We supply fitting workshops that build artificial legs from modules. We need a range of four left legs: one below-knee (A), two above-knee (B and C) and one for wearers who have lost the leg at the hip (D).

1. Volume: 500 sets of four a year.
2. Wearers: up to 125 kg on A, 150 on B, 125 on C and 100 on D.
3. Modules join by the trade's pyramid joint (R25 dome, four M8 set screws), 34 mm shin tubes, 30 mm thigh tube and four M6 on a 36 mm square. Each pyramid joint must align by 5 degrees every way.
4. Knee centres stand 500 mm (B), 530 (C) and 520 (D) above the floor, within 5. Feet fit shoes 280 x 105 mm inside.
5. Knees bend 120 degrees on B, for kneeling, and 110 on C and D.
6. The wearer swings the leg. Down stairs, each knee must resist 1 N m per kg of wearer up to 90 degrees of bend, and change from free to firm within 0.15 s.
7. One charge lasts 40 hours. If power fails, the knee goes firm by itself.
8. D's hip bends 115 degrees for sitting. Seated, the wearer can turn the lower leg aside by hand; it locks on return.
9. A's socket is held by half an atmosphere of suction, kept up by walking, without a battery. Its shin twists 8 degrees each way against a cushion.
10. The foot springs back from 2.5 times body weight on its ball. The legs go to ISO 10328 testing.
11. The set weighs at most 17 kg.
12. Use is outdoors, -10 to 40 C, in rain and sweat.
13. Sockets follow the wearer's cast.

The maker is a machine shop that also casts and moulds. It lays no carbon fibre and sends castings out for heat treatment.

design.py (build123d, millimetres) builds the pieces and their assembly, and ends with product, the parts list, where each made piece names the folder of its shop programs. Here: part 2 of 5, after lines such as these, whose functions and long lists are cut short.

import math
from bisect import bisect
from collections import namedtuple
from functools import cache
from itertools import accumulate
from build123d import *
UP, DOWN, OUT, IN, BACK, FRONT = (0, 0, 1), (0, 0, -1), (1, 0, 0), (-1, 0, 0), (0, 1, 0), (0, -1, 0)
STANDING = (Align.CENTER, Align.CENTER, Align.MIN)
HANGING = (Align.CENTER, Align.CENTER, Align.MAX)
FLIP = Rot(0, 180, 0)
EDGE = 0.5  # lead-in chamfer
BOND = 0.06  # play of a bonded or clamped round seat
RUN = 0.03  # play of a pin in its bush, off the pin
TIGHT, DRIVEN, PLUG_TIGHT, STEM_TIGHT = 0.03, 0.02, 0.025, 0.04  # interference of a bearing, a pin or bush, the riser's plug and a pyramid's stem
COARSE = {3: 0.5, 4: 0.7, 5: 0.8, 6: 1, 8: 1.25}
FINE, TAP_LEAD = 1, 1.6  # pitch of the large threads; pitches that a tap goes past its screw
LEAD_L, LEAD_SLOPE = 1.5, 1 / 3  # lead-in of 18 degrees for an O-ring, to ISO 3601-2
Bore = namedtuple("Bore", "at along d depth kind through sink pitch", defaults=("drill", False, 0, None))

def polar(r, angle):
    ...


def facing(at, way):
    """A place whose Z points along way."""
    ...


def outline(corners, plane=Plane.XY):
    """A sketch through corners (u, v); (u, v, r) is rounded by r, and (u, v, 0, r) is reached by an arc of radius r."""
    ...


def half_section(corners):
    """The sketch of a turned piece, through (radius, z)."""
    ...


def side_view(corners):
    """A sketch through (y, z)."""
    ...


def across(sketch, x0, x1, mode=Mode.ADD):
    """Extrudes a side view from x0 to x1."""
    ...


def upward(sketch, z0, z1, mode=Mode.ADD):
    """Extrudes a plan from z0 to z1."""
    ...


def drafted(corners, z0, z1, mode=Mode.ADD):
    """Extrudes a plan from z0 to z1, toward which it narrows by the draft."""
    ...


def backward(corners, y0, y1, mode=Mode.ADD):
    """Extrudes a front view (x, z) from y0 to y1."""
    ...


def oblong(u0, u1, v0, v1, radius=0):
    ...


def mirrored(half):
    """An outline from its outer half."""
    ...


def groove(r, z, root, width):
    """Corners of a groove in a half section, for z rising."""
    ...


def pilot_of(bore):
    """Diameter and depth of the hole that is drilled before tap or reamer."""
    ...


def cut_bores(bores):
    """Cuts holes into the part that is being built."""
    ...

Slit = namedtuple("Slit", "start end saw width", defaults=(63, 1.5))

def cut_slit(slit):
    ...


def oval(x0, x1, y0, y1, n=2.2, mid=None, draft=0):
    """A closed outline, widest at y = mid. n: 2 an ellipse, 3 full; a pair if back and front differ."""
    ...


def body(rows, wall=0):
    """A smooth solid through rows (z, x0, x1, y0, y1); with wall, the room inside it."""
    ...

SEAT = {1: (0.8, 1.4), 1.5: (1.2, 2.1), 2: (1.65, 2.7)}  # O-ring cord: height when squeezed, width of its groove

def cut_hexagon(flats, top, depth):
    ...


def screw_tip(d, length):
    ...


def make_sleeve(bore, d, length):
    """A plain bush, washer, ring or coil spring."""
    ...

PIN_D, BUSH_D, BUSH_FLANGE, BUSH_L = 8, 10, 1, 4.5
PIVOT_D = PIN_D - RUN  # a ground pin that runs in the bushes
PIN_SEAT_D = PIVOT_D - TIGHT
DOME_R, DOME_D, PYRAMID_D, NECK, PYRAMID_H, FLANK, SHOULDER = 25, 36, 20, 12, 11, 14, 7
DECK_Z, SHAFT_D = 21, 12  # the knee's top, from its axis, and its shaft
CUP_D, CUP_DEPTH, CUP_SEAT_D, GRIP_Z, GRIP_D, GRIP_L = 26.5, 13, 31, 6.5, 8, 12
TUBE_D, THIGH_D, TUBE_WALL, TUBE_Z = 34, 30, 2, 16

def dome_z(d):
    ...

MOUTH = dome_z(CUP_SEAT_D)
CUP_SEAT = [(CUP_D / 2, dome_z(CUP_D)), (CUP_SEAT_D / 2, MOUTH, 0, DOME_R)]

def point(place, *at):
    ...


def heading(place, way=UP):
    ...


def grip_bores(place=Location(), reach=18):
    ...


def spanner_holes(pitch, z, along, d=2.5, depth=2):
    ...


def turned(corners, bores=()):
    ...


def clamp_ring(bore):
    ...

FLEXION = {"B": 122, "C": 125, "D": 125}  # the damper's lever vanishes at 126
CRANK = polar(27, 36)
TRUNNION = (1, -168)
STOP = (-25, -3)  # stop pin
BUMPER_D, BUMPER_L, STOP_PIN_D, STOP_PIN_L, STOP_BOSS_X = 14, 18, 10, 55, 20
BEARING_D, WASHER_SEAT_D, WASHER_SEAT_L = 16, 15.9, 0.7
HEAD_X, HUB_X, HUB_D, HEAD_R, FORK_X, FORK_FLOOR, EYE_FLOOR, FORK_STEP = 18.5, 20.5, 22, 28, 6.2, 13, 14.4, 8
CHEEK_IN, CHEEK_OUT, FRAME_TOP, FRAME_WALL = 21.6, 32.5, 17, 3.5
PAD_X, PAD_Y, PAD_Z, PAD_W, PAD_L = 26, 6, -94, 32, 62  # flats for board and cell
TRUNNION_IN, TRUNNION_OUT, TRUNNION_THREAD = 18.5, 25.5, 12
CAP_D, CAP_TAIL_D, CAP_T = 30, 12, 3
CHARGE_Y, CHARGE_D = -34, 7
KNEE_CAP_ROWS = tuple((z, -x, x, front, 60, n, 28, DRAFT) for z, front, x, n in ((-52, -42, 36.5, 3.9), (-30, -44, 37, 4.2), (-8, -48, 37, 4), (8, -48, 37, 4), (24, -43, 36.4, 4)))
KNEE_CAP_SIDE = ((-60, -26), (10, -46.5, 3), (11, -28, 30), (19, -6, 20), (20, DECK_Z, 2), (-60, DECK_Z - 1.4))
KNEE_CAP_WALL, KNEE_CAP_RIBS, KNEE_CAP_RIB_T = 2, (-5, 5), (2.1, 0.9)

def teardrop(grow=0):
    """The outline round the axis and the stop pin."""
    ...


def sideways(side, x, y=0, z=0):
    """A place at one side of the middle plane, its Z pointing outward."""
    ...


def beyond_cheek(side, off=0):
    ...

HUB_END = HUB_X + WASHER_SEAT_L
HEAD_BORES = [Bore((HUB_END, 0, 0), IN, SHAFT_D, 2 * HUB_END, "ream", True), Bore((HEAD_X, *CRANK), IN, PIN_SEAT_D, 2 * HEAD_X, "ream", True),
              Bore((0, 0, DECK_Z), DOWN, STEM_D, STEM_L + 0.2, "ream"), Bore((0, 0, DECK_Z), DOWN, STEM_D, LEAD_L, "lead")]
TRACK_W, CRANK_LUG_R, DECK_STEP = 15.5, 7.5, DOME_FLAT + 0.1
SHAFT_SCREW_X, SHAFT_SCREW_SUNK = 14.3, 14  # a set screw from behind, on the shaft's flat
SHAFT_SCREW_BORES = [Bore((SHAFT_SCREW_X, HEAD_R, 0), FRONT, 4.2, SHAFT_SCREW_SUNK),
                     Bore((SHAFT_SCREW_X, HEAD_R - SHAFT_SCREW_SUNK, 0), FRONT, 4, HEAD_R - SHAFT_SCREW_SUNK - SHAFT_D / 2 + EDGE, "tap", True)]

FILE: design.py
def knee_head(flexion):
    """The stop pin runs in a track, whose ends are the two stops."""
    radius, start = math.hypot(*STOP), math.degrees(math.atan2(STOP[1], STOP[0]))
    slack = math.degrees((TRACK_W - BUMPER_D) / 2 / radius)
    with BuildPart() as head:
        with BuildSketch(Plane.YZ) as side:
            Circle(HEAD_R)
            add(outline(oblong(-40, 40, DECK_Z, 40)), mode=Mode.SUBTRACT)
            with Locations(CRANK):
                Circle(CRANK_LUG_R)
            fillet(side.vertices().filter_by(lambda v: abs(math.dist((v.X, v.Y), CRANK) - CRANK_LUG_R) < 0.01 and abs(v.Y - CRANK[1]) > 1), 5)
            add(outline(oblong(-40, DECK_STEP, DECK_Z, 40)), mode=Mode.SUBTRACT)
            with BuildLine(mode=Mode.PRIVATE) as track:
                CenterArc((0, 0), radius, start + slack, flexion - 2 * slack)
            SlotArc(track.wire(), TRACK_W, mode=Mode.SUBTRACT)
            fillet(side.vertices().filter_by(lambda v: abs(math.hypot(v.X, v.Y) - HEAD_R) < 0.01 and (v.Y < -5 or v.X < 0 and v.Y < 10)), 1.5)
        extrude(amount=HEAD_X, both=True)
        Cylinder(HUB_D / 2, 2 * HUB_X, rotation=(0, 90, 0))
        Cylinder(WASHER_SEAT_D / 2, 2 * HUB_END, rotation=(0, 90, 0))
        across(side_view([(EYE_FLOOR, 30), (40, 30), (40, -30), (-20, -30), (-20, -EYE_FLOOR), (EYE_FLOOR, -EYE_FLOOR)]), -FORK_X, FORK_X, Mode.SUBTRACT)
        backward(oblong(-FORK_X, FORK_X, -30, FORK_STEP, 5.7), FORK_FLOOR, HEAD_R, Mode.SUBTRACT)  # deeper where the rod passes
        cut_bores(HEAD_BORES + SHAFT_SCREW_BORES)
    return head.part


def make_dark_knee_head():
    return knee_head(FLEXION["C"])


def make_light_knee_head():
    return knee_head(FLEXION["B"])


def pin_section(d, z0, z1, edge=EDGE):
    return [(0, z0), (d / 2 - edge, z0), (d / 2, z0 + edge), (d / 2, z1 - edge), (d / 2 - edge, z1), (0, z1)]


SHAFT_HALF, SHAFT_FLAT, SHAFT_FIT, DAMPER_PIN_L = 32, 5.4, 0.01, 36
SHAFT_BORES = [Bore((0, 0, end * SHAFT_HALF), (0, 0, -end), 7, SHAFT_HALF + 1, through=True) for end in (1, -1)]


def make_knee_shaft():
    with BuildPart() as shaft:
        revolve(half_section(pin_section(SHAFT_D - SHAFT_FIT, -SHAFT_HALF, SHAFT_HALF)))
        across(side_view(oblong(-6, 6, SHAFT_SCREW_X - 3.5, SHAFT_SCREW_X + 3.5)), -SHAFT_FLAT, -SHAFT_D, Mode.SUBTRACT)
        cut_bores(SHAFT_BORES)
    return shaft.part


def make_damper_pin():
    return turned(pin_section(PIVOT_D, 0, DAMPER_PIN_L))


CYLINDER_X = 16
TRUNNION_NECK = CYLINDER_X + BUSH_FLANGE + 0.3 - TRUNNION_OUT
TRUNNION_TIP, TRUNNION_HEAD, TRUNNION_KEY, TRUNNION_KEY_DEPTH = TRUNNION_NECK - 5.3, 3, 5, 4
TRUNNION_SCREW = [*pin_section(PIVOT_D, TRUNNION_TIP, 0)[:3], (PIVOT_D / 2, TRUNNION_NECK), (5.3, TRUNNION_NECK), (TRUNNION_THREAD / 2, TRUNNION_NECK + 0.7),
                  (TRUNNION_THREAD / 2, -1.6), (5.3, -1.6), (5.3, 0), (7.5, 0), (7.5, TRUNNION_HEAD, 2), (0, TRUNNION_HEAD)]
TRUNNION_PILOT = [Bore((0, 0, TRUNNION_HEAD), DOWN, TRUNNION_KEY + 0.1, TRUNNION_KEY_DEPTH + 1)]


def make_trunnion_screw():
    with BuildPart() as screw:
        revolve(half_section(TRUNNION_SCREW))
        cut_bores(TRUNNION_PILOT)
        cut_hexagon(TRUNNION_KEY, TRUNNION_HEAD, TRUNNION_KEY_DEPTH)
    return screw.part


def axis_cap(side):
    with BuildPart() as cap:
        across(teardrop(), side * 20, side * (CHEEK_OUT + CAP_T))
        chamfer(cap.faces().sort_by(Axis.X)[-1 if side > 0 else 0].edges(), 1.5)
        upward(beyond_cheek(side, CAP_T), -22, 22, Mode.SUBTRACT)
        upward(beyond_cheek(side), -22, 22, Mode.INTERSECT)
        with Locations(sideways(side, CHEEK_OUT - 2.5, *STOP)):  # a peg that locates it
            Cylinder(STOP_PIN_D / 2 - 0.15, 2.3, align=HANGING)
    return cap.part


def make_outer_axis_cap():
    return axis_cap(1)


def make_inner_axis_cap():
    return axis_cap(-1)


HEAD_GAP_X, HEAD_GAP_Y = HEAD_X + 2.8, -24


def head_gap():
    """The covers' opening for the knee's head, which widens upward and to the back."""
    return Solid.make_loft([(Pos(0, 0, z) * outline(mirrored([(HEAD_GAP_X + wider, HEAD_GAP_Y - wider, 2), (HEAD_GAP_X + wider + 4.5, 60)]))).wire() for z, wider in ((FRAME_TOP - 1, 0), (DECK_Z + 3, 0.2))])


def make_top_cover():
    with BuildPart() as cover:
        loft([Face(Pos(0, 0, FRAME_TOP + z) * Rot(0, 0, 90) * oval(-44 + back, 37 - back, back - 30.5, 30.5 - back, 2.4)) for z, back in ((0, 0), (1.2, 0.1), (2.6, 0.8), (DECK_Z - FRAME_TOP, 2.5))])
        add(head_gap(), mode=Mode.SUBTRACT)
        across(side_view([(3, FRAME_TOP - 1), (3, FRAME_TOP + 1), (-6, DECK_Z + 1), (50, DECK_Z + 1), (50, FRAME_TOP - 1)]), -40, 40, Mode.SUBTRACT)
        cut_bores([Bore((0, CHARGE_Y, DECK_Z), DOWN, CHARGE_D + 0.2, 5, through=True)])
    return cover.part


def knee_cap_room():
    """The room in the cap, less two ribs a side. They lie on the frame's cheeks and click into the bearings' bores"""
    root, end = KNEE_CAP_RIB_T
    with BuildPart(mode=Mode.PRIVATE) as room:
        add(body(KNEE_CAP_ROWS, KNEE_CAP_WALL))
        across(side_view([(-60, FRAME_TOP - 0.2), (70, FRAME_TOP + 2.1), (70, 40), (-60, 40)]), -50, 50, Mode.SUBTRACT)
        add(head_gap())
        for side in (1, -1):
            for z in KNEE_CAP_RIBS:
                with BuildPart(mode=Mode.SUBTRACT):
                    upward(outline([(side * x, y) for x, y in ((CHEEK_OUT - 0.3, -40), (CHEEK_OUT + 0.2, 8), (40, 16), (40, -40))]), -20, 20)
                    add(sideways(side, SHAFT_HALF + 0.2) * Solid.make_cylinder((BEARING_D - TIGHT - BOND) / 2, 1.5))
                    across(side_view([(-40, z - root / 2), (16, z - end / 2), (16, z + end / 2), (-40, z + root / 2)]), -50, 50, Mode.INTERSECT)
    return room.part


def make_knee_cap():
    with BuildPart() as cap:
        add(body(KNEE_CAP_ROWS))
        across(side_view(KNEE_CAP_SIDE), -50, 50, Mode.INTERSECT)
        add(knee_cap_room(), mode=Mode.SUBTRACT)
    return cap.part


def make_charging_socket():
    return turned([(0, -8), (CHARGE_D / 2, -8), (CHARGE_D / 2, 0), (4.5, 0), (4.5, 0.8), (2.5, 0.8), (2.5, -4), (0, -4)])


def make_socket_plug():
    with BuildPart() as plug:
        upward(outline(oblong(-12, 12, -4, 4, 3.5)), 0, 1.6)
        Cylinder(2.5, 3, align=HANGING)
    return plug.part


# Electronics
BOARD_W, BOARD_L, BOARD_T, CARRIER_H, CARRIER_FLOOR = 28, 58, 1, 3.8, 1
BOARD_HOLES = [(-10.5, 16), (10.5, -16)]
TIE_X, TIE_Y, TIE_TOP = (1, -8.4), -41, 5  # bridges for the ties of the servo leads
TIE_SLOT = oblong(TIE_Y - 1.8, TIE_Y + 1.8, 0, 2.6)
CELL, CELL_PAD, CELL_X = (30, 50, 6), (32, 52, 0.8), 2
CASE_WALL, CASE_PLAY, CASE_FOOT, HOOD_FOOT, BOARD_PARTS_H = 0.8, 0.2, -1.5, 0.5, 3.2  # covers of board and cell
SOCKET_ROWS = {1: (-11.5, 11), -1: (-12.9, 12.9)}  # the sockets fill these gaps in the ends of the board's cover
AERIAL = (-16.9, 2.4, 12)  # a hood over the radio's aerial, which overhangs the board
HALL = (4.4, 10, 6)
GAUGE_Z, GAUGE_L = {"B": 56, "C": 76, "D": 76}, 16


def make_knee_board():
    with BuildPart() as board:
        upward(outline(oblong(-BOARD_W / 2, BOARD_W / 2, -BOARD_L / 2, BOARD_L / 2)), 0, BOARD_T)
        cut_bores([Bore((x, y, 0), UP, 2.5, BOARD_T, through=True) for x, y in BOARD_HOLES])
    return board.part


def make_board_carrier():
    with BuildPart() as carrier:
        drafted(oblong(-BOARD_W / 2, BOARD_W / 2, -BOARD_L / 2, BOARD_L / 2, 2), 0, CARRIER_H)
        drafted(oblong(1.2 - BOARD_W / 2, BOARD_W / 2 - 1.2, 1.2 - BOARD_L / 2, BOARD_L / 2 - 1.2, 1), CARRIER_H, CARRIER_FLOOR, Mode.SUBTRACT)
        for x in TIE_X:
            drafted(oblong(x - 1.5, x + 1.5, TIE_Y - 4, 1 - BOARD_L / 2), 0, TIE_TOP)
        across(side_view(oblong(TIE_Y + 4, 0, CARRIER_H, TIE_TOP)), -BOARD_W, BOARD_W, Mode.SUBTRACT)
        across(side_view(TIE_SLOT), -BOARD_W, BOARD_W, Mode.SUBTRACT)
        with Locations(*BOARD_HOLES):
            Cylinder(2.8, CARRIER_H, align=STANDING)
            Cylinder(1.5, CARRIER_H, align=STANDING, mode=Mode.SUBTRACT)
    return carrier.part


def case(width, length, foot, top):
    """A shell that is open below, round a room of these sizes."""
    x, y = width / 2 + CASE_PLAY, length / 2 + CASE_PLAY
    drafted(oblong(-x - CASE_WALL, x + CASE_WALL, -y - CASE_WALL, y + CASE_WALL, 1), foot, top + CASE_WALL)
    drafted(oblong(-x, x, -y, y), foot, top, Mode.SUBTRACT)


def make_board_cover():
    top, (x0, y0, y1) = BOARD_T + BOARD_PARTS_H, AERIAL
    with BuildPart() as cover:
        case(BOARD_W, BOARD_L, CASE_FOOT, top)
        for side in (1, -1):  # ledges that are sealed onto the board's long edges
            backward([(side * (BOARD_W / 2 + x), z) for x, z in ((-0.4, BOARD_T), (CASE_PLAY, BOARD_T), (CASE_PLAY, top), (-0.45, top))], -BOARD_L / 2 - CASE_PLAY, BOARD_L / 2 + CASE_PLAY)
        drafted(oblong(x0 - CASE_WALL, -BOARD_W / 2 - CASE_PLAY, y0 - CASE_WALL, y1 + CASE_WALL), HOOD_FOOT, top + CASE_WALL)
        drafted(oblong(x0, 0, y0, y1), CASE_FOOT, top, Mode.SUBTRACT)
        for end, (x0, x1) in SOCKET_ROWS.items():
            drafted(oblong(x0, x1, end * BOARD_L / 2 - 2, end * BOARD_L / 2 + 2), CASE_FOOT, top, Mode.SUBTRACT)
    return cover.part


def make_cell_cover():
    width, length, height = CELL
    with BuildPart() as cover:
        case(width, length, 0, height + 0.6)  # with room for the cell to swell
        upward(Pos(-PAD_Y - CELL_X, length / 2) * outline(oblong(-2.5, 2.5, -2, 2)), 0, height / 2 + 1.5, Mode.SUBTRACT)  # for the lead
    return cover.part


def make_board_insert():
    return turned(oblong(1, 1.5, -3, 0))


def make_board_screw():
    with BuildPart() as screw:
        revolve(half_section([(0, -4), (0.75, -4), (1, -3.75), (1, 0), (1.9, 0), (1.9, 2, 0.2), (0, 2)]))
        cut_hexagon(1.5, 2, 1.1)
    return screw.part


def make_block(size):
    with BuildPart() as block:
        Box(*size, align=STANDING)
        fillet(block.edges().filter_by(Axis.Z), 1)
    return block.part


def make_gauge_insert():
    r = TUBE_D / 2 - TUBE_WALL - BOND / 2
    drains = [Bore((*polar(r - 5.2, a), GAUGE_L), DOWN, 8, 1.5, through=True) for a in range(0, 360, 60)]  # rain and sweat run on to the foot
    return turned([(r - 1, 0), (r, 0), (r, GAUGE_L), (0, GAUGE_L), (0, GAUGE_L - 1.5), (r - 1, GAUGE_L - 1.5)], drains)


# ---------------------------------------------------------------- knee damper; origin on the trunnion, Z along the rod
# Flexion: lower chamber, outer spool, middle gallery, upper check valve. Extension: upper chamber, inner spool, middle gallery, reservoir, foot valve.
# At 350 degrees a second the chambers refill with 4.5 and 3.7 l/min, and lose 0.1 and 0.7 bar on the way; the reservoir stands at 0.8 to 1.6 bar.
# It takes up the rod's volume and the oil's from -15 to 80 C, and has 0.9 ml to spare at the coldest.
# The finished damper is evacuated at the bleed screw and filled at the fill valve; with the screw shut, the reserve is pumped in.
# The pressure meets each spool from the side, and a groove leads it round to the opposite port; the spool's top sees only the reservoir.
DAMPER_L = math.dist(CRANK, TRUNNION)
DAMPER = Pos(0, *TRUNNION) * Rot(-math.degrees(math.atan2(CRANK[0] - TRUNNION[0], CRANK[1] - TRUNNION[1])), 0, 0)
BORE_D, ROD_D, GLAND_THREAD, TANK_D, TANK_THREAD, FOOT_VALVE_THREAD, CHECK_THREAD = 24, 10, 27, 20, 22, 12, 8
CYLINDER_FOOT, TANK_TOP, BORE_FLOOR, BARREL_Z, GLAND_FOOT, VALVE_BLOCK_TOP, CYLINDER_TOP = -15, 22.5, 26, 46, 93, 97.5, 106
PISTON_Z, PISTON_H, SPRING_SEAT_D = 82, 8, 17.2
SPRING_SEAT_Z = PISTON_Z + 3.8  # a recess in the piston centres the extension spring
SPOOL_X, SPOOL_Y, SPOOL_D, BLOCK_BACK, WAIST_BACK, RIB_X, RIB_FOOT, RIB_NECK, SERVO_Z = 10.5, 21, 6, 28.5, 15, 5, 11, (57, 86.5), 28
GALLERY_Y, GALLERY_D, PORT_D, RISER, RISER_STEP, RISER_PLUG_L, BLOCK_STEP = 21.5, 5, 3, (-11.5, 13.2), 60, 8, 17.2
SPOOL_PORT_Z, CROSS_Z, CHECK_Z, RELIEF_Z, FILL_Z = 40, 52, 91.5, 31, 20.3
METER_Z, METER_D, BALANCE_Z = SPOOL_PORT_Z - 0.7, 2.5, SPOOL_PORT_Z + 1.8
SERVO_D, SERVO_L, SERVO_NOSE, SERVO_PITCH = 10, 26, 3.5, 0.75
SPOOL_FOOT, SPOOL_TOP, SPOOL_RING_Z, SPOOL_SLOT = 32, 46.5, 36.1, (1.6, 2.4)
EYE_R, EYE_X, EYE_L = 7, 6, 22
ROD_SHOULDER = DAMPER_L - EYE_L
TANK_PISTON_Z, TANK_SPRING_Z, TANK_SPRING_TOP, TANK_PLUG_TOP, OIL_RESERVE, TANK_KEY = 9, -14.5, 13, -7, 5.5, 5
TANK_RING_Z, GLAND_RING_Z = TANK_PISTON_Z + 2.3, 95.3
GLAND_PLAY = 0.03  # with a ring of 90 Shore, this gap holds the relief pressure
TANK_PLAY = 0.25  # the acetal reservoir piston grows more than its bore, and stays free in hot oil
PLUG_DEPTH, SLIDE_PLAY, LIP = 3, 0.25, 0.25  # thread of a port; play of metal that runs on a guide band; what a seal's lip is pressed back
# Grooves of the sliding seals: lower flank, width, depth from the running face
Groove = namedtuple("Groove", "z width depth")
PISTON_BAND, PISTON_SEAL = Groove(PISTON_Z + 1, 2.5, 1.55), Groove(PISTON_Z + 4.6, 2.2, 2.45)
ROD_BAND, ROD_SEAL, WIPER = Groove(GLAND_FOOT + 1.2, 4, 1.55), Groove(GLAND_FOOT + 6.4, 4, 2.5), Groove(GLAND_FOOT + 11.8, 2.6, 2)
SPOOL_ANGLE = math.degrees(math.atan2(SPOOL_Y, SPOOL_X))
CORNER_R = math.hypot(SPOOL_X, SPOOL_Y) + 7.35
# A drilling whose mouth is tapped; its plug stops in the thread's run-out, 1.2 or more short of a spool's bore, which is reamed last
Port = namedtuple("Port", "at along thread depth through tapped", defaults=(True, None))
CROSS_TAPPED = 5.5  # where the thread runs into a drilling
PORTS = [Port((*polar(CORNER_R, SPOOL_ANGLE), SPOOL_PORT_Z), (*polar(-1, SPOOL_ANGLE), 0), 5, 20),
         Port((-SPOOL_X, BLOCK_BACK, SPOOL_PORT_Z), FRONT, 5, BLOCK_BACK - RISER[1] - 1, False),
         Port((1.2 - SPOOL_X, BLOCK_BACK, CHECK_Z), FRONT, 4, 24),
         *[Port((side * CYLINDER_X, GALLERY_Y, CROSS_Z), (-side, 0, 0), 4, CYLINDER_X, tapped=CROSS_TAPPED) for side in (1, -1)]]
FILL_PORT, BLEED_PORT = Port((0, BLOCK_BACK, FILL_Z), FRONT, 5, 20), Port((0, BLOCK_BACK, CHECK_Z), FRONT, 5, 18, tapped=CROSS_TAPPED)
GALLERY_MOUTHS = [((0, GALLERY_Y, RIB_FOOT), UP, 45), ((0, GALLERY_Y, VALVE_BLOCK_TOP), DOWN, 45)]


def port_bores(ports):
    threads = [Bore(p.at, p.along, p.thread, p.tapped or PLUG_DEPTH + TAP_LEAD * COARSE[p.thread], "tap") for p in ports]
    return [b for p, thread in zip(ports, threads) for b in (Bore(p.at, p.along, pilot_of(thread)[0], p.depth, through=p.through), thread)]


def sealed_bore(z, way, thread, screwed, d, depth):
    """A piston's bore, with its lead-in, behind the thread of its closure; way is 1 upward."""
    along = (0, 0, way)
    return [Bore((0, 0, z), along, thread, screwed, "tap"), Bore((0, 0, z), along, d, depth - 0.6, "ream"), Bore((0, 0, z + way * (screwed + 2 * FINE)), along, d, LEAD_L, "lead")]


CYLINDER_BORES = [*sealed_bore(CYLINDER_TOP, -1, GLAND_THREAD, 6, BORE_D, CYLINDER_TOP - BORE_FLOOR), *sealed_bore(CYLINDER_FOOT, 1, TANK_THREAD, 6, TANK_D, TANK_TOP - CYLINDER_FOOT),
                  Bore((0, 0, TANK_TOP), UP, FOOT_VALVE_THREAD, BORE_FLOOR - TANK_TOP, "tap", True),
                  *[Bore((side * CYLINDER_X, 0, 0), (-side, 0, 0), BUSH_D, BUSH_L + 0.1, "ream") for side in (1, -1)]]
SPOOL_MOUTH = SERVO_Z + SERVO_NOSE + 1 + 2 * SERVO_PITCH
OIL_BORES = [*[Bore(at, along, GALLERY_D, depth) for at, along, depth in GALLERY_MOUTHS],
             *[Bore((side * SPOOL_X, SPOOL_Y, SERVO_Z), UP, 4.7, CROSS_Z - SERVO_Z + 2) for side in (1, -1)],
             Bore((*RISER, CYLINDER_TOP), DOWN, GALLERY_D, CYLINDER_TOP - RISER_STEP, "ream"), Bore((*RISER, RISER_STEP), DOWN, 4, RISER_STEP - SPOOL_PORT_Z + 2.5),
             Bore(*GALLERY_MOUTHS[0][:2], 6, 6.6, "tap"), Bore(*GALLERY_MOUTHS[1][:2], 7.3, 12), Bore(*GALLERY_MOUTHS[1][:2], CHECK_THREAD, 3.4, "tap", pitch=SERVO_PITCH),
             *port_bores([*PORTS, FILL_PORT, BLEED_PORT]),
             *[Bore((0, BLOCK_BACK, RELIEF_Z), FRONT, *size) for size in ((4.2, 12), (PORT_D, 18, "drill", True), (5, 3.4, "tap"))],
             *[Bore((side * SPOOL_X, SPOOL_Y, SERVO_Z), UP, 8, SERVO_NOSE + 1, "tap", pitch=SERVO_PITCH) for side in (1, -1)],
             *[Bore((side * SPOOL_X, SPOOL_Y, SPOOL_MOUTH), UP, SPOOL_D, SPOOL_TOP - SPOOL_MOUTH + 0.1, "ream", sink=7.3) for side in (1, -1)]]


def make_damper_cylinder():
    corner = CYLINDER_X - SPOOL_X
    with BuildPart() as cylinder:
        upward(outline([(-CYLINDER_X, -CYLINDER_X, 10), (CYLINDER_X, -CYLINDER_X, 10), (CYLINDER_X, BLOCK_BACK, corner), (-CYLINDER_X, BLOCK_BACK, corner)]), CYLINDER_FOOT, CYLINDER_TOP)
        with BuildSketch(Plane.XY.offset(BARREL_Z)):  # the barrel is round in front
            add(outline(oblong(-20, 20, -20, 0)))
            add(outline(oblong(-CYLINDER_X, CYLINDER_X, -CYLINDER_X, BLOCK_BACK, CYLINDER_X - EDGE)), mode=Mode.SUBTRACT)
        extrude(amount=CYLINDER_TOP, mode=Mode.SUBTRACT)
        backward(oblong(-20, 20, VALVE_BLOCK_TOP, 120), BLOCK_STEP, 30, Mode.SUBTRACT)
        for x0, x1 in ((RIB_X, 30), (-30, -RIB_X)):
            backward(oblong(x0, x1, *RIB_NECK, 5), BLOCK_STEP, 30, Mode.SUBTRACT)
        backward([(-20, -20), (20, -20), (20, SERVO_Z), (RIB_X, SERVO_Z, 1.7), (RIB_X, RIB_FOOT), (-RIB_X, RIB_FOOT), (-RIB_X, SERVO_Z, 1.7), (-20, SERVO_Z)], WAIST_BACK, 30, Mode.SUBTRACT)
        cut_bores(CYLINDER_BORES + OIL_BORES)
    return cylinder.part


def ring_groove(bore, z, cord, play=0.1):
    """The groove of an O-ring that seals outward in this bore."""
    return groove((bore - play) / 2, z, bore / 2 - SEAT[cord][0], SEAT[cord][1])


def rod_groove(rod, z, cord, play=0.06):
    """The groove of an O-ring that seals inward on this rod, for z falling."""
    return groove((rod + play) / 2, z, rod / 2 + SEAT[cord][0], SEAT[cord][1])[::-1]


def slide_grooves(d, way, *grooves):
    """Corners of the grooves in a piston (way is -1, z rises) or a gland (1, z falls) that runs on this diameter."""
    return [c for g in grooves for c in groove((d + way * SLIDE_PLAY) / 2, g.z + g.width / 2, d / 2 + way * g.depth, g.width)][::-way]


def make_guide_band(d, way, seat):
    with BuildPart() as band:
        add(make_sleeve(*sorted((d + way * DRIVEN, d + 2 * way * seat.depth)), seat.width))
        backward(oblong(-EDGE, EDGE, 0, seat.width), 0, d, Mode.SUBTRACT)
    return band.part

def make_piston_seal(bore, seat):
    root, r = bore / 2 - seat.depth, bore / 2
    return turned([(root, 0.1), (r - LIP, 0.1), (r + LIP, seat.width / 3), (r + LIP, seat.width * 2 / 3), (r - LIP, seat.width - 0.1), (root, seat.width - 0.1)])


def make_rod_seal(rod, seat):
    """A U-ring, open toward the oil."""
    r, root, top = rod / 2, rod / 2 + seat.depth, seat.width
    return turned([(r - LIP, EDGE), (r + EDGE, EDGE), ((r + root) / 2, top / 2), (root - EDGE, EDGE), (root + LIP, EDGE), (root, top / 2), (root, top), (r, top), (r, top / 2)])


def make_wiper(rod, seat):
    r, root = rod / 2, rod / 2 + seat.depth
    return turned([(r + EDGE, 0), (root, 0), (root, seat.width), (r + 1, seat.width), (r + 0.9, seat.width / 2), (r + LIP, seat.width), (r - LIP, seat.width)])


def threaded_tip(d, z, length):
    """Corners of a rod's threaded end above a shoulder at z."""
    root, relief = d / 2 - 0.65 * COARSE[d], 1.6 * COARSE[d]
    return [(root, z), (root, z + relief), (d / 2, z + relief), (d / 2, z + length - d / 2 + root), (root, z + length), (0, z + length)]


PISTON_R, GLAND_R, TANK_R, TANK_PLUG_R, TANK_CUP_R = (BORE_D - SLIDE_PLAY) / 2, (BORE_D - GLAND_PLAY) / 2, (TANK_D - TANK_PLAY) / 2, (TANK_D - 0.1) / 2, 7.7
ROD_TIP = 9
PISTON_ROD = [(0, SPRING_SEAT_Z), (SPRING_SEAT_D / 2, SPRING_SEAT_Z), (SPRING_SEAT_D / 2, PISTON_Z), (PISTON_R - 0.3, PISTON_Z), (PISTON_R, PISTON_Z + 0.3), *slide_grooves(BORE_D, -1, PISTON_BAND, PISTON_SEAL), (PISTON_R, PISTON_Z + PISTON_H),
              (ROD_D / 2, PISTON_Z + PISTON_H, 1), (ROD_D / 2, ROD_SHOULDER - 1.2), (ROD_D / 2 - 1.2 * LEAD_SLOPE, ROD_SHOULDER), *threaded_tip(8, ROD_SHOULDER, ROD_TIP)]
GLAND = [((ROD_D + SLIDE_PLAY) / 2, GLAND_FOOT), (GLAND_R - EDGE, GLAND_FOOT), (GLAND_R, GLAND_FOOT + EDGE), *ring_groove(BORE_D, GLAND_RING_Z, 1.5, GLAND_PLAY), (GLAND_R, 100.4), (12.8, 100.4),
         (GLAND_THREAD / 2, 101.1), (GLAND_THREAD / 2, CYLINDER_TOP - 1.6), (12.8, CYLINDER_TOP - 1.6), (12.8, CYLINDER_TOP), (15.5, CYLINDER_TOP), (15.5, CYLINDER_TOP + 1.5),
         (14.5, CYLINDER_TOP + 2.5), ((ROD_D + SLIDE_PLAY) / 2, CYLINDER_TOP + 2.5), *slide_grooves(ROD_D, 1, ROD_BAND, ROD_SEAL, WIPER)]
TANK_PISTON = [(0, TANK_SPRING_TOP), (TANK_CUP_R, TANK_SPRING_TOP), (TANK_CUP_R, TANK_PISTON_Z), (TANK_R, TANK_PISTON_Z), *ring_groove(TANK_D, TANK_RING_Z, 1.5, TANK_PLAY), (TANK_R, TANK_PISTON_Z + 5.5),
               (TANK_R - EDGE, TANK_PISTON_Z + 6), (8, TANK_PISTON_Z + 6), (8, TANK_TOP - OIL_RESERVE), (0, TANK_TOP - OIL_RESERVE)]
TANK_PLUG_FOOT, TANK_NECK_R = CYLINDER_FOOT - 2, TANK_THREAD / 2 - 0.7
TANK_PLUG = [(0, TANK_PLUG_FOOT), (12, TANK_PLUG_FOOT), (12.5, TANK_PLUG_FOOT + EDGE), (12.5, CYLINDER_FOOT), (TANK_NECK_R, CYLINDER_FOOT), (TANK_NECK_R, CYLINDER_FOOT + 2), (TANK_THREAD / 2, CYLINDER_FOOT + 2),
             (TANK_THREAD / 2, TANK_PLUG_TOP - 2.5), (TANK_PLUG_R, TANK_PLUG_TOP - 1.5), (TANK_PLUG_R, TANK_PLUG_TOP), (TANK_CUP_R, TANK_PLUG_TOP), (TANK_CUP_R, TANK_SPRING_Z), (0, TANK_SPRING_Z)]
SPOOL = pin_section(SPOOL_D - RUN, SPOOL_FOOT, SPOOL_TOP, 0.3)
SPOOL[3:3] = ring_groove(SPOOL_D, SPOOL_RING_Z, 1, RUN) + groove((SPOOL_D - RUN) / 2, BALANCE_Z, 2.5, 0.9)
SPOOL_BORES = [Bore((0, 0, SPOOL_TOP), DOWN, 3.2, 8.6), Bore((SPOOL_D / 2, 0, METER_Z), IN, METER_D, SPOOL_D, through=True)]
EYE_BORES = [Bore((EYE_X, 0, 0), IN, BUSH_D, 2 * EYE_X, "ream", True), Bore((0, 0, -EYE_L), UP, 8, ROD_TIP + 1.5, "tap")]


GLAND_BORES = spanner_holes(22, CYLINDER_TOP + 2.5, DOWN)
TANK_PLUG_BORES = [Bore((0, 0, TANK_PLUG_FOOT), UP, TANK_KEY + 0.1, TANK_SPRING_Z - TANK_PLUG_FOOT, through=True)]


def make_piston_rod():
    return turned(PISTON_ROD)


def make_gland():
    return turned(GLAND, GLAND_BORES)


def make_reservoir_piston():
    return turned(TANK_PISTON)


def make_reservoir_plug():
    with BuildPart() as plug:
        revolve(half_section(TANK_PLUG))
        cut_bores(TANK_PLUG_BORES)
        cut_hexagon(TANK_KEY, TANK_SPRING_Z, TANK_SPRING_Z - TANK_PLUG_FOOT)  # it also vents the spring's room
    return plug.part


def make_valve_spool():
    width, depth = SPOOL_SLOT
    with BuildPart() as spool:
        revolve(half_section(SPOOL))
        across(side_view(oblong(-width / 2, width / 2, SPOOL_FOOT, SPOOL_FOOT + depth)), -SPOOL_D, SPOOL_D, Mode.SUBTRACT)
        cut_bores(SPOOL_BORES)
    return spool.part


def eye_outline(radius, neck, length):
    """An eye at the origin on a neck that points down."""
    with BuildSketch(mode=Mode.PRIVATE) as eye:
        Circle(radius)
        Rectangle(neck, length, align=(Align.CENTER, Align.MAX))
        fillet(eye.vertices().filter_by(lambda v: -radius < v.Y < -0.1), 5)
    return Plane.YZ * eye.sketch


def make_rod_eye():
    with BuildPart() as eye:
        across(eye_outline(EYE_R, 2 * EYE_X, EYE_L), -EYE_X, EYE_X)
        cut_bores(EYE_BORES)
    return eye.part


def make_servo_case():
    return turned([(0, -SERVO_L), (SERVO_D / 2, -SERVO_L, 1), (SERVO_D / 2, -1), (SERVO_D / 2 - 0.6, 0), (4, 0), (4, SERVO_NOSE), (1.03, SERVO_NOSE), (1.03, 0), (0, 0)])


def make_servo_output():
    with BuildPart() as output:
        Cylinder(1, SERVO_NOSE + 0.1, align=STANDING)
        with Locations((0, 0, SERVO_NOSE + 0.1)):
            Cylinder(2.5, SPOOL_FOOT - SERVO_Z - SERVO_NOSE - 0.1, align=STANDING)
            Box(4.4, SPOOL_SLOT[0] - 0.06, SPOOL_SLOT[1], align=STANDING)
    return output.part


def make_oil_cartridge(thread=5, nose=4.1, waist=3, way=2.2, key=2.5):  # the seal on its nose and its poppet are not drawn
    with BuildPart() as valve:
        revolve(half_section([(way / 2, -12), (nose / 2, -12), (nose / 2, -8.5), (waist / 2, -8.5), (waist / 2, -3.4), (thread / 2, -3.4), (thread / 2, 0), (0, 0), (0, -3.8), (way / 2, -3.8)]))
        cut_bores([Bore((waist, 0, -6), IN, way - 0.4, 2 * waist, through=True)])
        cut_hexagon(key, 0, 2)
    return valve.part


def make_foot_valve():  # its flange bears the pressure on the bore's floor, and centres the extension spring; the plate inside is not drawn
    thread = TANK_TOP - BORE_FLOOR + EDGE
    return turned([(4, thread), (FOOT_VALVE_THREAD / 2, thread), (FOOT_VALVE_THREAD / 2, 0), (7.25, 0), (7.25, 4.7), (6.95, 5), (4, 5)], spanner_holes(11, 5, DOWN, 1.5, 2.5))


def make_port_plug(d, key, length=PLUG_DEPTH):
    with BuildPart() as plug:
        revolve(half_section(screw_tip(d, length) + [(d / 2, 0), (0, 0)]))
        cut_hexagon(key, 0, 0.6 * length)
    return plug.part


def make_port_screw(way=0):  # the ring under its head is not drawn
    with BuildPart() as screw:
        revolve(half_section(screw_tip(5, PLUG_DEPTH) + [(2.5, 0), (3.75, 0), (3.75, 1.5, 0.5), (0, 1.5)]))
        cut_hexagon(2.5, 1.5, 1.8)
        if way:
            cut_bores([Bore((0, 0, -PLUG_DEPTH), UP, way, 1.5)])
    return screw.part


EXTENSION_COIL, RESERVOIR_COIL = (1, 16.8, 8.5, 72), (1.3, 14.8, 5, 38.5)  # wire, outside, active coils, free length


def make_extension_spring():
    wire, outside = EXTENSION_COIL[:2]
    return make_sleeve(outside - 2 * wire, outside, SPRING_SEAT_Z - BORE_FLOOR)


def make_reservoir_spring():
    wire, outside = RESERVOIR_COIL[:2]
    return make_sleeve(outside - 2 * wire, outside, TANK_SPRING_TOP - TANK_SPRING_Z)


NEEDLE_BEARING_BORE = SHAFT_D  # shaft diameter, inside the needles
NEEDLE_BEARING_OD = BEARING_D  # outside diameter, once pressed in
NEEDLE_BEARING_L = 10  # width
NEEDLE_BEARING_NEEDLE = 1.5  # needle diameter
NEEDLE_BEARING_N = 22  # needles
NEEDLE_BEARING_WALL = 0.5  # cup wall


def make_needle_bearing_cup():
    with BuildPart() as cup:
        Cylinder(NEEDLE_BEARING_OD / 2, NEEDLE_BEARING_L)
        fillet(cup.edges().filter_by(GeomType.CIRCLE), 0.8 * NEEDLE_BEARING_WALL)  # drawn and rolled over
        Cylinder(NEEDLE_BEARING_OD / 2 - NEEDLE_BEARING_WALL, NEEDLE_BEARING_L - 2 * NEEDLE_BEARING_WALL, mode=Mode.SUBTRACT)
        Cylinder(NEEDLE_BEARING_BORE / 2 + 0.2 * NEEDLE_BEARING_NEEDLE, NEEDLE_BEARING_L, mode=Mode.SUBTRACT)  # the lips keep the cage in
    return Pos(0, 0, NEEDLE_BEARING_L / 2) * cup.part


def make_needle_bearing_needles():
    middle, room = (NEEDLE_BEARING_BORE + NEEDLE_BEARING_NEEDLE) / 2, NEEDLE_BEARING_L - 2 * NEEDLE_BEARING_WALL
    with BuildPart() as needles:
        Cylinder(middle + 0.25 * NEEDLE_BEARING_NEEDLE, room - 0.2)  # the cage
        Cylinder(middle - 0.2 * NEEDLE_BEARING_NEEDLE, room, mode=Mode.SUBTRACT)
        with PolarLocations(middle, NEEDLE_BEARING_N):
            Cylinder(NEEDLE_BEARING_NEEDLE / 2 - 0.01, room - 0.4 * NEEDLE_BEARING_NEEDLE - 0.6)
    return Pos(0, 0, NEEDLE_BEARING_L / 2) * needles.part


# ---------------------------------------------------------------- vacuum pump of leg A; origin in the neck of the foot's pyramid
# Weight lowers the housing: the room under the piston grows and draws air from the socket. The elastomer rod lifts it again.
# Two pins in the shaft's piston slide in a torsion ring, which turns 10 degrees each way between four elastomer buffers in the lid, at about 1 N m a degree.
# The twist passes no thread, since the receiver is bolted to the lid. The main bushes take all bending: their play lets the pins stray by 0.1, and the slots leave 0.5 fore and aft and 0.12 sideways.
PUMP_STROKE, PUMP_TWIST, PUMP_SHAFT_D, PUMP_BORE, PUMP_BODY_D, PUMP_BUSH_D, PUMP_BUSH_L = 6, 10, 36, 48, 45, 40, 20
HOUSING_FOOT, BUSH_TOP, PUMP_SEAL_Z, PUMP_PORT_Z, PUMP_FLOOR, HOUSING_TOP, LID_FACE, PUMP_NECK = 35, 101, 105, 113, 118, 143.5, 150, 168
PUMP_PISTON_TOP = PUMP_FLOOR + 10.5
TORSION_Z, TORSION_T, TORSION_D = PUMP_PISTON_TOP + PUMP_STROKE, 1.5, 50.6
LID_FOOT = TORSION_Z + TORSION_T + 0.2
PUMP_RING_Z = PUMP_FLOOR + 5
LID_THREAD, LID_PILOT_D, LID_PILOT_Z, PRELOAD_THREAD, PUMP_SHAFT_FIT = 52, 53, HOUSING_TOP - 1.4, 24, 0.02
PUMP_HEAD = [(PUMP_BODY_D / 2, 105.5, 4), (25.7, 110.3), (28.5, 117.5), (30.3, 118.5), (30.3, 121.5), (35, 128.5), (35, 131.5), (30.5, 137.5), (30.5, 140.5), (28.8, 141.5), (28, HOUSING_TOP)]  # a ridged double cone
HOUSING_SLIT = Slit((48, 0), (48, HOUSING_FOOT + 6))  # the collar draws the slit end shut round the lower bush, and takes up its wear
PUMP_BUSH_TIGHT, PUMP_BUSH_PLAY = 0.2, 0.07  # pressing closes a bush by the first, which keeps it tight in frost, and leaves its bore wider than the nominal by the second
PUMP_PISTON_PLAY = 0.4  # only the seal touches the bore, however the shaft leans in its bushes
PUMP_PISTON_R = (PUMP_BORE - PUMP_PISTON_PLAY) / 2
PRELOAD_Z, PRELOAD_H, PRELOAD_KEY, PRELOAD_END, PLUNGER_Z, SPRING_ROD_D = 18, 12, 10, 38, 110, 19
GUIDE_R, GUIDE_D, GUIDE_L, GUIDE_SUNK, GUIDE_SLOT, PLUNGER_D = 17.5, 6, 22, 7, (7, 6.24), 22
VANE_W, VANE_ANGLE, BUFFER_D, BUFFER_L, BUFFER_SQUEEZE, TRACK_WIDTH, TRACK_DEPTH, PIN_TRACK = 11, 10, 11, 5.5, 0.3, 12, 6, 6.6
BUFFER_ANGLE = VANE_ANGLE + 2 * math.degrees(math.asin(((VANE_W + BUFFER_D) / 2 - BUFFER_SQUEEZE) / 2 / GUIDE_R))
TRACK_ANGLE = BUFFER_ANGLE - math.degrees(((TRACK_WIDTH - BUFFER_D) / 2 + BUFFER_SQUEEZE) / GUIDE_R)
PIN_ANGLE = PUMP_TWIST - math.degrees((PIN_TRACK - GUIDE_D) / 2 / GUIDE_R)
RECEIVER_PILOT_D, RECEIVER_PILOT_L, RECEIVER_SCREW_Z, RECEIVER_SCREW_SUNK = 20, 3, LID_FOOT + TRACK_DEPTH, 5
RECEIVER_SCREWS = [polar(GUIDE_R, a + side * TRACK_ANGLE) for a in (90, 270) for side in (1, -1)]
PORT_ANGLES, PORT_FACE = (155, 115), 26  # inlet and outlet, on the inner rear
COLLAR_TURN = -25
PUMP_SHAFT = [*CUP_SEAT, (PUMP_SHAFT_D / 2 - 1, MOUTH), ((PUMP_SHAFT_D - PUMP_SHAFT_FIT) / 2, MOUTH + 3), ((PUMP_SHAFT_D - PUMP_SHAFT_FIT) / 2, PUMP_FLOOR), (21, PUMP_FLOOR), (21, PUMP_FLOOR + 0.5),
              (PUMP_PISTON_R - EDGE, PUMP_FLOOR + 0.5), (PUMP_PISTON_R, PUMP_FLOOR + 1), *ring_groove(PUMP_BORE, PUMP_RING_Z, 2, PUMP_PISTON_PLAY), (PUMP_PISTON_R, PUMP_PISTON_TOP),
              (12.5, PUMP_PISTON_TOP), (12.5, PRELOAD_END), (PRELOAD_THREAD / 2, PRELOAD_END), (PRELOAD_THREAD / 2, CUP_DEPTH), (CUP_D / 2, CUP_DEPTH)]
PUMP_HOUSING = [(PUMP_BUSH_D / 2, HOUSING_FOOT + EDGE), (PUMP_BUSH_D / 2 + EDGE, HOUSING_FOOT), (PUMP_BODY_D / 2 - EDGE, HOUSING_FOOT), (PUMP_BODY_D / 2, HOUSING_FOOT + EDGE), *PUMP_HEAD,
                (LID_PILOT_D / 2, HOUSING_TOP), (LID_PILOT_D / 2, LID_PILOT_Z - 0.2), (LID_THREAD / 2, LID_PILOT_Z - 0.2), (LID_THREAD / 2, TORSION_Z), (PUMP_BORE / 2 + LEAD_L * LEAD_SLOPE, TORSION_Z),
                (PUMP_BORE / 2, TORSION_Z - LEAD_L), (PUMP_BORE / 2, PUMP_FLOOR), (PUMP_SHAFT_D / 2 + 0.15 + EDGE, PUMP_FLOOR), (PUMP_SHAFT_D / 2 + 0.15, PUMP_FLOOR - EDGE),
                *rod_groove(PUMP_SHAFT_D, PUMP_SEAL_Z, 2, 0.3), (PUMP_SHAFT_D / 2 + 0.15, BUSH_TOP), (PUMP_BUSH_D / 2, BUSH_TOP)]
LID_ROOT = LID_THREAD / 2 - 0.7
PUMP_LID = [*pin_section(PLUNGER_D, PLUNGER_Z, LID_FOOT)[:3], (PLUNGER_D / 2, LID_FOOT), (LID_ROOT, LID_FOOT), (LID_THREAD / 2, LID_FOOT + 0.7), (LID_THREAD / 2, LID_PILOT_Z - 1.6), (LID_ROOT, LID_PILOT_Z - 1.6),
            (LID_ROOT, LID_PILOT_Z), ((LID_PILOT_D - RUN) / 2, LID_PILOT_Z), ((LID_PILOT_D - RUN) / 2, HOUSING_TOP), (27.8, HOUSING_TOP), (27.8, HOUSING_TOP + 0.8), (23, LID_FACE), (0, LID_FACE)]
PUMP_RECEIVER = [*pin_section(RECEIVER_PILOT_D - BOND, LID_FACE - RECEIVER_PILOT_L, LID_FACE)[:3], ((RECEIVER_PILOT_D - BOND) / 2, LID_FACE), (23, LID_FACE), (23, LID_FACE + 2), (17.5, PUMP_NECK - MOUTH), (CUP_SEAT_D / 2, PUMP_NECK - MOUTH),
                 (CUP_D / 2, PUMP_NECK - dome_z(CUP_D), 0, DOME_R), (CUP_D / 2, PUMP_NECK - CUP_DEPTH), (0, PUMP_NECK - CUP_DEPTH)]
PUMP_TOP = Pos(0, 0, PUMP_NECK) * FLIP
PRELOAD_SCREW = [(PRELOAD_KEY / 2 + 0.05, 0), *pin_section(PRELOAD_THREAD, 0, PRELOAD_H, 0.7)[1:5], (PRELOAD_KEY / 2 + 0.05, PRELOAD_H)]
GUIDES = [(0, GUIDE_R), (0, -GUIDE_R)]
TORSION_BLANK = oblong(PLUNGER_D / 2 + RUN, TORSION_D / 2, TORSION_Z, LID_FOOT + BUFFER_L)
PUMP_PORTS = [facing((*polar(PORT_FACE, a), PUMP_PORT_Z), (*polar(1, a), 0)) for a in PORT_ANGLES]
COLLAR = Rot(0, 0, COLLAR_TURN)  # housing and collar stand with their slits this way
HOUSING_BORES = [*[Bore((*polar(21.5, a - COLLAR_TURN), PUMP_FLOOR), DOWN, 2, 4.5, through=True) for a in PORT_ANGLES],
                 *[b for at in (COLLAR.inverse() * port for port in PUMP_PORTS) for b in (Bore(point(at, 0, 0, 5), heading(at, DOWN), 10, 5, "flat"), Bore(point(at, 0, 0, 0), heading(at, DOWN), 5, 4.3, "tap"))],
                 Bore((0, 35, TORSION_Z - 3.9), FRONT, 1.5, 35 - PUMP_BORE / 2, through=True)]  # the last vents the room over the piston
GUIDE_BORES = [Bore((x, y, PUMP_PISTON_TOP), DOWN, GUIDE_D - DRIVEN, GUIDE_SUNK, "ream") for x, y in GUIDES]
LID_BORES = [Bore((0, 0, LID_FACE), DOWN, RECEIVER_PILOT_D, RECEIVER_PILOT_L + 0.2, "ream"), Bore((0, 0, LID_FACE), DOWN, RECEIVER_PILOT_D, LEAD_L, "lead"),
             Bore((0, 0, LID_FACE), DOWN, 17, LID_FACE - PLUNGER_Z - 4),
             *[Bore((x, y, RECEIVER_SCREW_Z), UP, *size) for x, y in RECEIVER_SCREWS for size in ((9, RECEIVER_SCREW_SUNK, "flat"), (5.5, LID_FACE - RECEIVER_SCREW_Z, "drill", True))]]


def make_pump_shaft():
    return turned(PUMP_SHAFT, grip_bores() + GUIDE_BORES)


def make_pump_housing():
    with BuildPart() as housing:
        revolve(half_section(PUMP_HOUSING))
        cut_bores(HOUSING_BORES)
        cut_slit(HOUSING_SLIT)
    return housing.part


def tracks(width, angle):
    """Two curved slots, which reach this angle to each side of the guide pins."""
    with BuildSketch(mode=Mode.PRIVATE) as slots:
        for middle in (90, 270):
            SlotArc(Edge.make_circle(GUIDE_R, start_angle=middle - angle, end_angle=middle + angle), width)
    return slots.sketch


def make_pump_lid():
    with BuildPart() as lid:
        revolve(half_section(PUMP_LID))
        upward(tracks(TRACK_WIDTH, TRACK_ANGLE), LID_FOOT, RECEIVER_SCREW_Z, Mode.SUBTRACT)
        upward(tracks(PIN_TRACK, PIN_ANGLE), LID_FOOT, LID_FACE, Mode.SUBTRACT)
        cut_bores(LID_BORES)
    return lid.part


def guide_slot():
    with BuildSketch(mode=Mode.PRIVATE) as slot:
        SlotOverall(*GUIDE_SLOT, rotation=90)
    return slot.sketch.face()


def make_torsion_ring():
    with BuildPart() as ring:
        revolve(half_section(oblong(PLUNGER_D / 2 + RUN, TORSION_D / 2, TORSION_Z, TORSION_Z + TORSION_T)))
        upward(tracks(VANE_W, VANE_ANGLE), TORSION_Z, LID_FOOT + BUFFER_L)
        for x, y in GUIDES:
            upward(Pos(x, y) * guide_slot(), TORSION_Z, LID_FACE, Mode.SUBTRACT)
    return ring.part


RECEIVER_BORES = grip_bores(PUMP_TOP) + [Bore((x, y, LID_FACE), UP, 5, 7.6, "tap") for x, y in RECEIVER_SCREWS]


def make_pump_receiver():
    return turned(PUMP_RECEIVER, RECEIVER_BORES)


def make_preload_screw():
    with BuildPart() as screw:
        revolve(half_section(PRELOAD_SCREW))
        cut_hexagon(PRELOAD_KEY, PRELOAD_H, PRELOAD_H)
    return screw.part


def make_pump_collar():
    return clamp_ring(PUMP_BODY_D)


BARB_L, SOCKET_BARB_L = 10, 19  # the hexagon of the long one stands clear of the socket


def make_air_fitting(thread, tail=BARB_L):
    """A threaded body with a hexagon and a hose tail."""
    with BuildPart() as fitting:
        revolve(half_section([(0, -4), (thread / 2, -4), (thread / 2, 0), (3.75, 0), (3.75, tail - 8.5), (1.3, tail - 8.5), (1.3, tail), (0, tail)]))
        with BuildSketch(Plane.XY.offset(tail - 8.5)):
            RegularPolygon(3, 6, major_radius=False)
        extrude(amount=3.5)
        Cylinder(0.6, 2 * tail, mode=Mode.SUBTRACT)
    return fitting.part


# ---------------------------------------------------------------- hip of leg D; origin in the neck of its pyramid; points are (y, z)
HIP_HINGE, SKEW_HINGE = (34, 166), (15, 50)
UPPER_BALL, LOWER_BALL, HORN, DAMPER_FOOT = (2, 150), (-31, 95), (-1, 113.5), (-14, 25)
SKEW_UP, SKEW_FORWARD = 17.5, 17
SKEW = facing((0, *SKEW_HINGE), (1, -math.tan(math.radians(SKEW_FORWARD)), math.tan(math.radians(SKEW_UP))))
HIP_SWING = 101  # of the rear link; the thigh then stands at 130 degrees
BODY_X, BODY_ROOM_X, BAR_IN, BAR_OUT, UPPER_X = 24, 18.6, 27, 34, 13
BALL_PIN_D, BALL_D, BALL_X, RACE_D, RACE_X, BALL_EYE_R = 6, 13, 4.5, 16, 2.5, 10.5  # GEG6, which tilts 21 degrees
HORN_R, SPACER_D, SHORT_SPACER, FORK_PLAY, SHORT_PIN_L, LONG_PIN_L = 7, 8, 2.5, 0.1, 26, 40
# Each spring has two eyes: one on a pin of the front link, just behind the cover, and one on the damper's lower pin
BAND_X, BAND_W, BAND_STRAP, BAND_EYE_R, BAND_TOP = 12.2, 5.6, (3, 11), 6, (-14.8, 103)
BAND_STRETCH, BAND_SLOT = 2.8, 5.2  # what it is moulded short of its pins with the hip straight; the upper pin's free travel in flexion
DAMPER_X = 2.7  # the damper stands off centre, as it leans inward when the hip flexes
SKEW_SLEEVE_D, SKEW_SLEEVE_IN, SKEW_SLEEVE_L, SLEEVE_NOSE, SLEEVE_SLOT = 12, 21, 16, 4, (2, 1.5)  # screwed into the rear link, they set the hinge's end play
MOUNT = Pos(0, 39, 183) * Rot(125, 0, 0)  # on the socket: Y runs up its slope, Z away from it
MOUNT_T, FLANGE_T, MOUNT_SCREWS, MOUNT_PLAN, MOUNT_WALL = 5, 5, (16, 42), mirrored([(19, -2, 6), (14, 56, 13)]), 5.4
# Two M5 under the hip's flange fix the mounting plate; they and the hip's two M8 bear on steel spacers, so that the wall's creep doesn't slacken them
MOUNT_CORNERS, HIP_SPACER_D, CORNER_SPACER_D = [(x, 29) for x in (-8, 8)], 14.9, 8.9
# Body and cover share one skin, which tapers to the pyramid's dome: (z, half width, front, back, fullness, widest at y)
HIP_SKIN = tuple((z, -x, x, *rest) for z, x, *rest in ((SHOULDER, 18.8, -20.5, 20, 2.1, 0), (13, 21.2, -29.5, 26.5, 2.7, -1), (22, 23, -37.5, 35, 3.2, -1), (36, 23.8, -41.5, 38, 3.5, -1), (60, BODY_X, -42, 34, 3.5, -3),
                                                      (85, 23.7, -42, 30, 3.5, -7), (98, 22.7, -41.5, 28, 3.4, -9), (108, 21, -40, 26, 3.3, -10)))
SEAM_Y, HIP_COVER_WALL, HIP_COVER_TOP = -24, 2, 104
BODY_SIDE = [(SEAM_Y, 0), (45, 0), (45, 38), (14, 68, 12), (2, 73, 8), (-18.5, 84, 8), (SEAM_Y, 99)]
BRIDGE_SIDE = [(SEAM_Y, 73), (-31, 73), (-31, 89), (-37.5, 89), (-37.5, 101, 6), (SEAM_Y, 101)]  # under the cover, it carries the lower ball
BRIDGE_PLAN = [(18.8, SEAM_Y), (18.8, -27.4), (17.4, -31), (15, -33.8), (9, -37.5)]
ROOM_BACK, ROOM_FLOOR, ROOM_SHOULDER, ROOM_TOP, EAR_X, EAR_TOP = 7, 10.5, 73, 89, 10.3, 32.5  # two ears carry the damper's pin close to its ball
SIDE_SCREW, WINDOW_X = (2, 29), 15.4
PIN_BOSS_Y, PIN_BOSS = 4.2, [(20, 40), (BODY_ROOM_X, 40), (BODY_ROOM_X, 49, 4.1), (9.8, 47, 2), (9.8, 59, 2), (BODY_ROOM_X, 62, 4.1), (BODY_ROOM_X, 67), (20, 67)]  # round the skewed pin
COVER_PEGS, PEG_D, PEG_L, PEG_TIGHT = [(20.8, SEAM_Y, 64), (-20.8, SEAM_Y, 64), (-6, SEAM_Y, 20)], 2, 4, 0.12  # the cover is pressed on by three pegs


def turned_about(place, angle):
    return place * Rot(0, 0, angle) * place.inverse()


def between(a, b):
    """A place at a whose Z points to b."""
    return Pos(0, *a) * Rot(-math.degrees(math.atan2(b[0] - a[0], b[1] - a[1])), 0, 0)


FRONT_LINK_L, HIP_DAMPER_L = math.dist(LOWER_BALL, UPPER_BALL), math.dist(DAMPER_FOOT, HORN)
HIP_INSTROKE, HIP_OUTSTROKE = 15.5, 1.3  # room for the damper, which shortens by 12.8 over the first 65 degrees of the thigh's flexion


def cross_bore(x, at, d, fit=DRIVEN):
    return Bore((x, *at), IN, d - fit, 2 * x, "ream", True)


def on_mount(s, off):
    return point(MOUNT, 0, s, off)[1:]


BODY_BORES = [cross_bore(BODY_X, DAMPER_FOOT, BALL_PIN_D), cross_bore(BODY_X, LOWER_BALL, BALL_PIN_D),
              *[Bore((side * BODY_X, *SIDE_SCREW), (-side, 0, 0), 6, BODY_X - BODY_ROOM_X, "tap", True) for side in (1, -1)], *[Bore(at, BACK, PEG_D, PEG_L + 0.5) for at in COVER_PEGS]]
SKEW_BORES = [*[Bore(point(SKEW, 0, 0, side * 29), heading(SKEW, (0, 0, -side)), SKEW_SLEEVE_D + 1, 29.1 - SKEW_SLEEVE_IN, "flat") for side in (1, -1)],
              Bore(point(SKEW, 0, 0, SKEW_SLEEVE_IN), heading(SKEW, DOWN), PIN_SEAT_D, 2 * SKEW_SLEEVE_IN, "ream", True)]
UPPER_FORK, LOWER_FORK = (BALL_X + spacer + FORK_PLAY for spacer in (0, SHORT_SPACER))
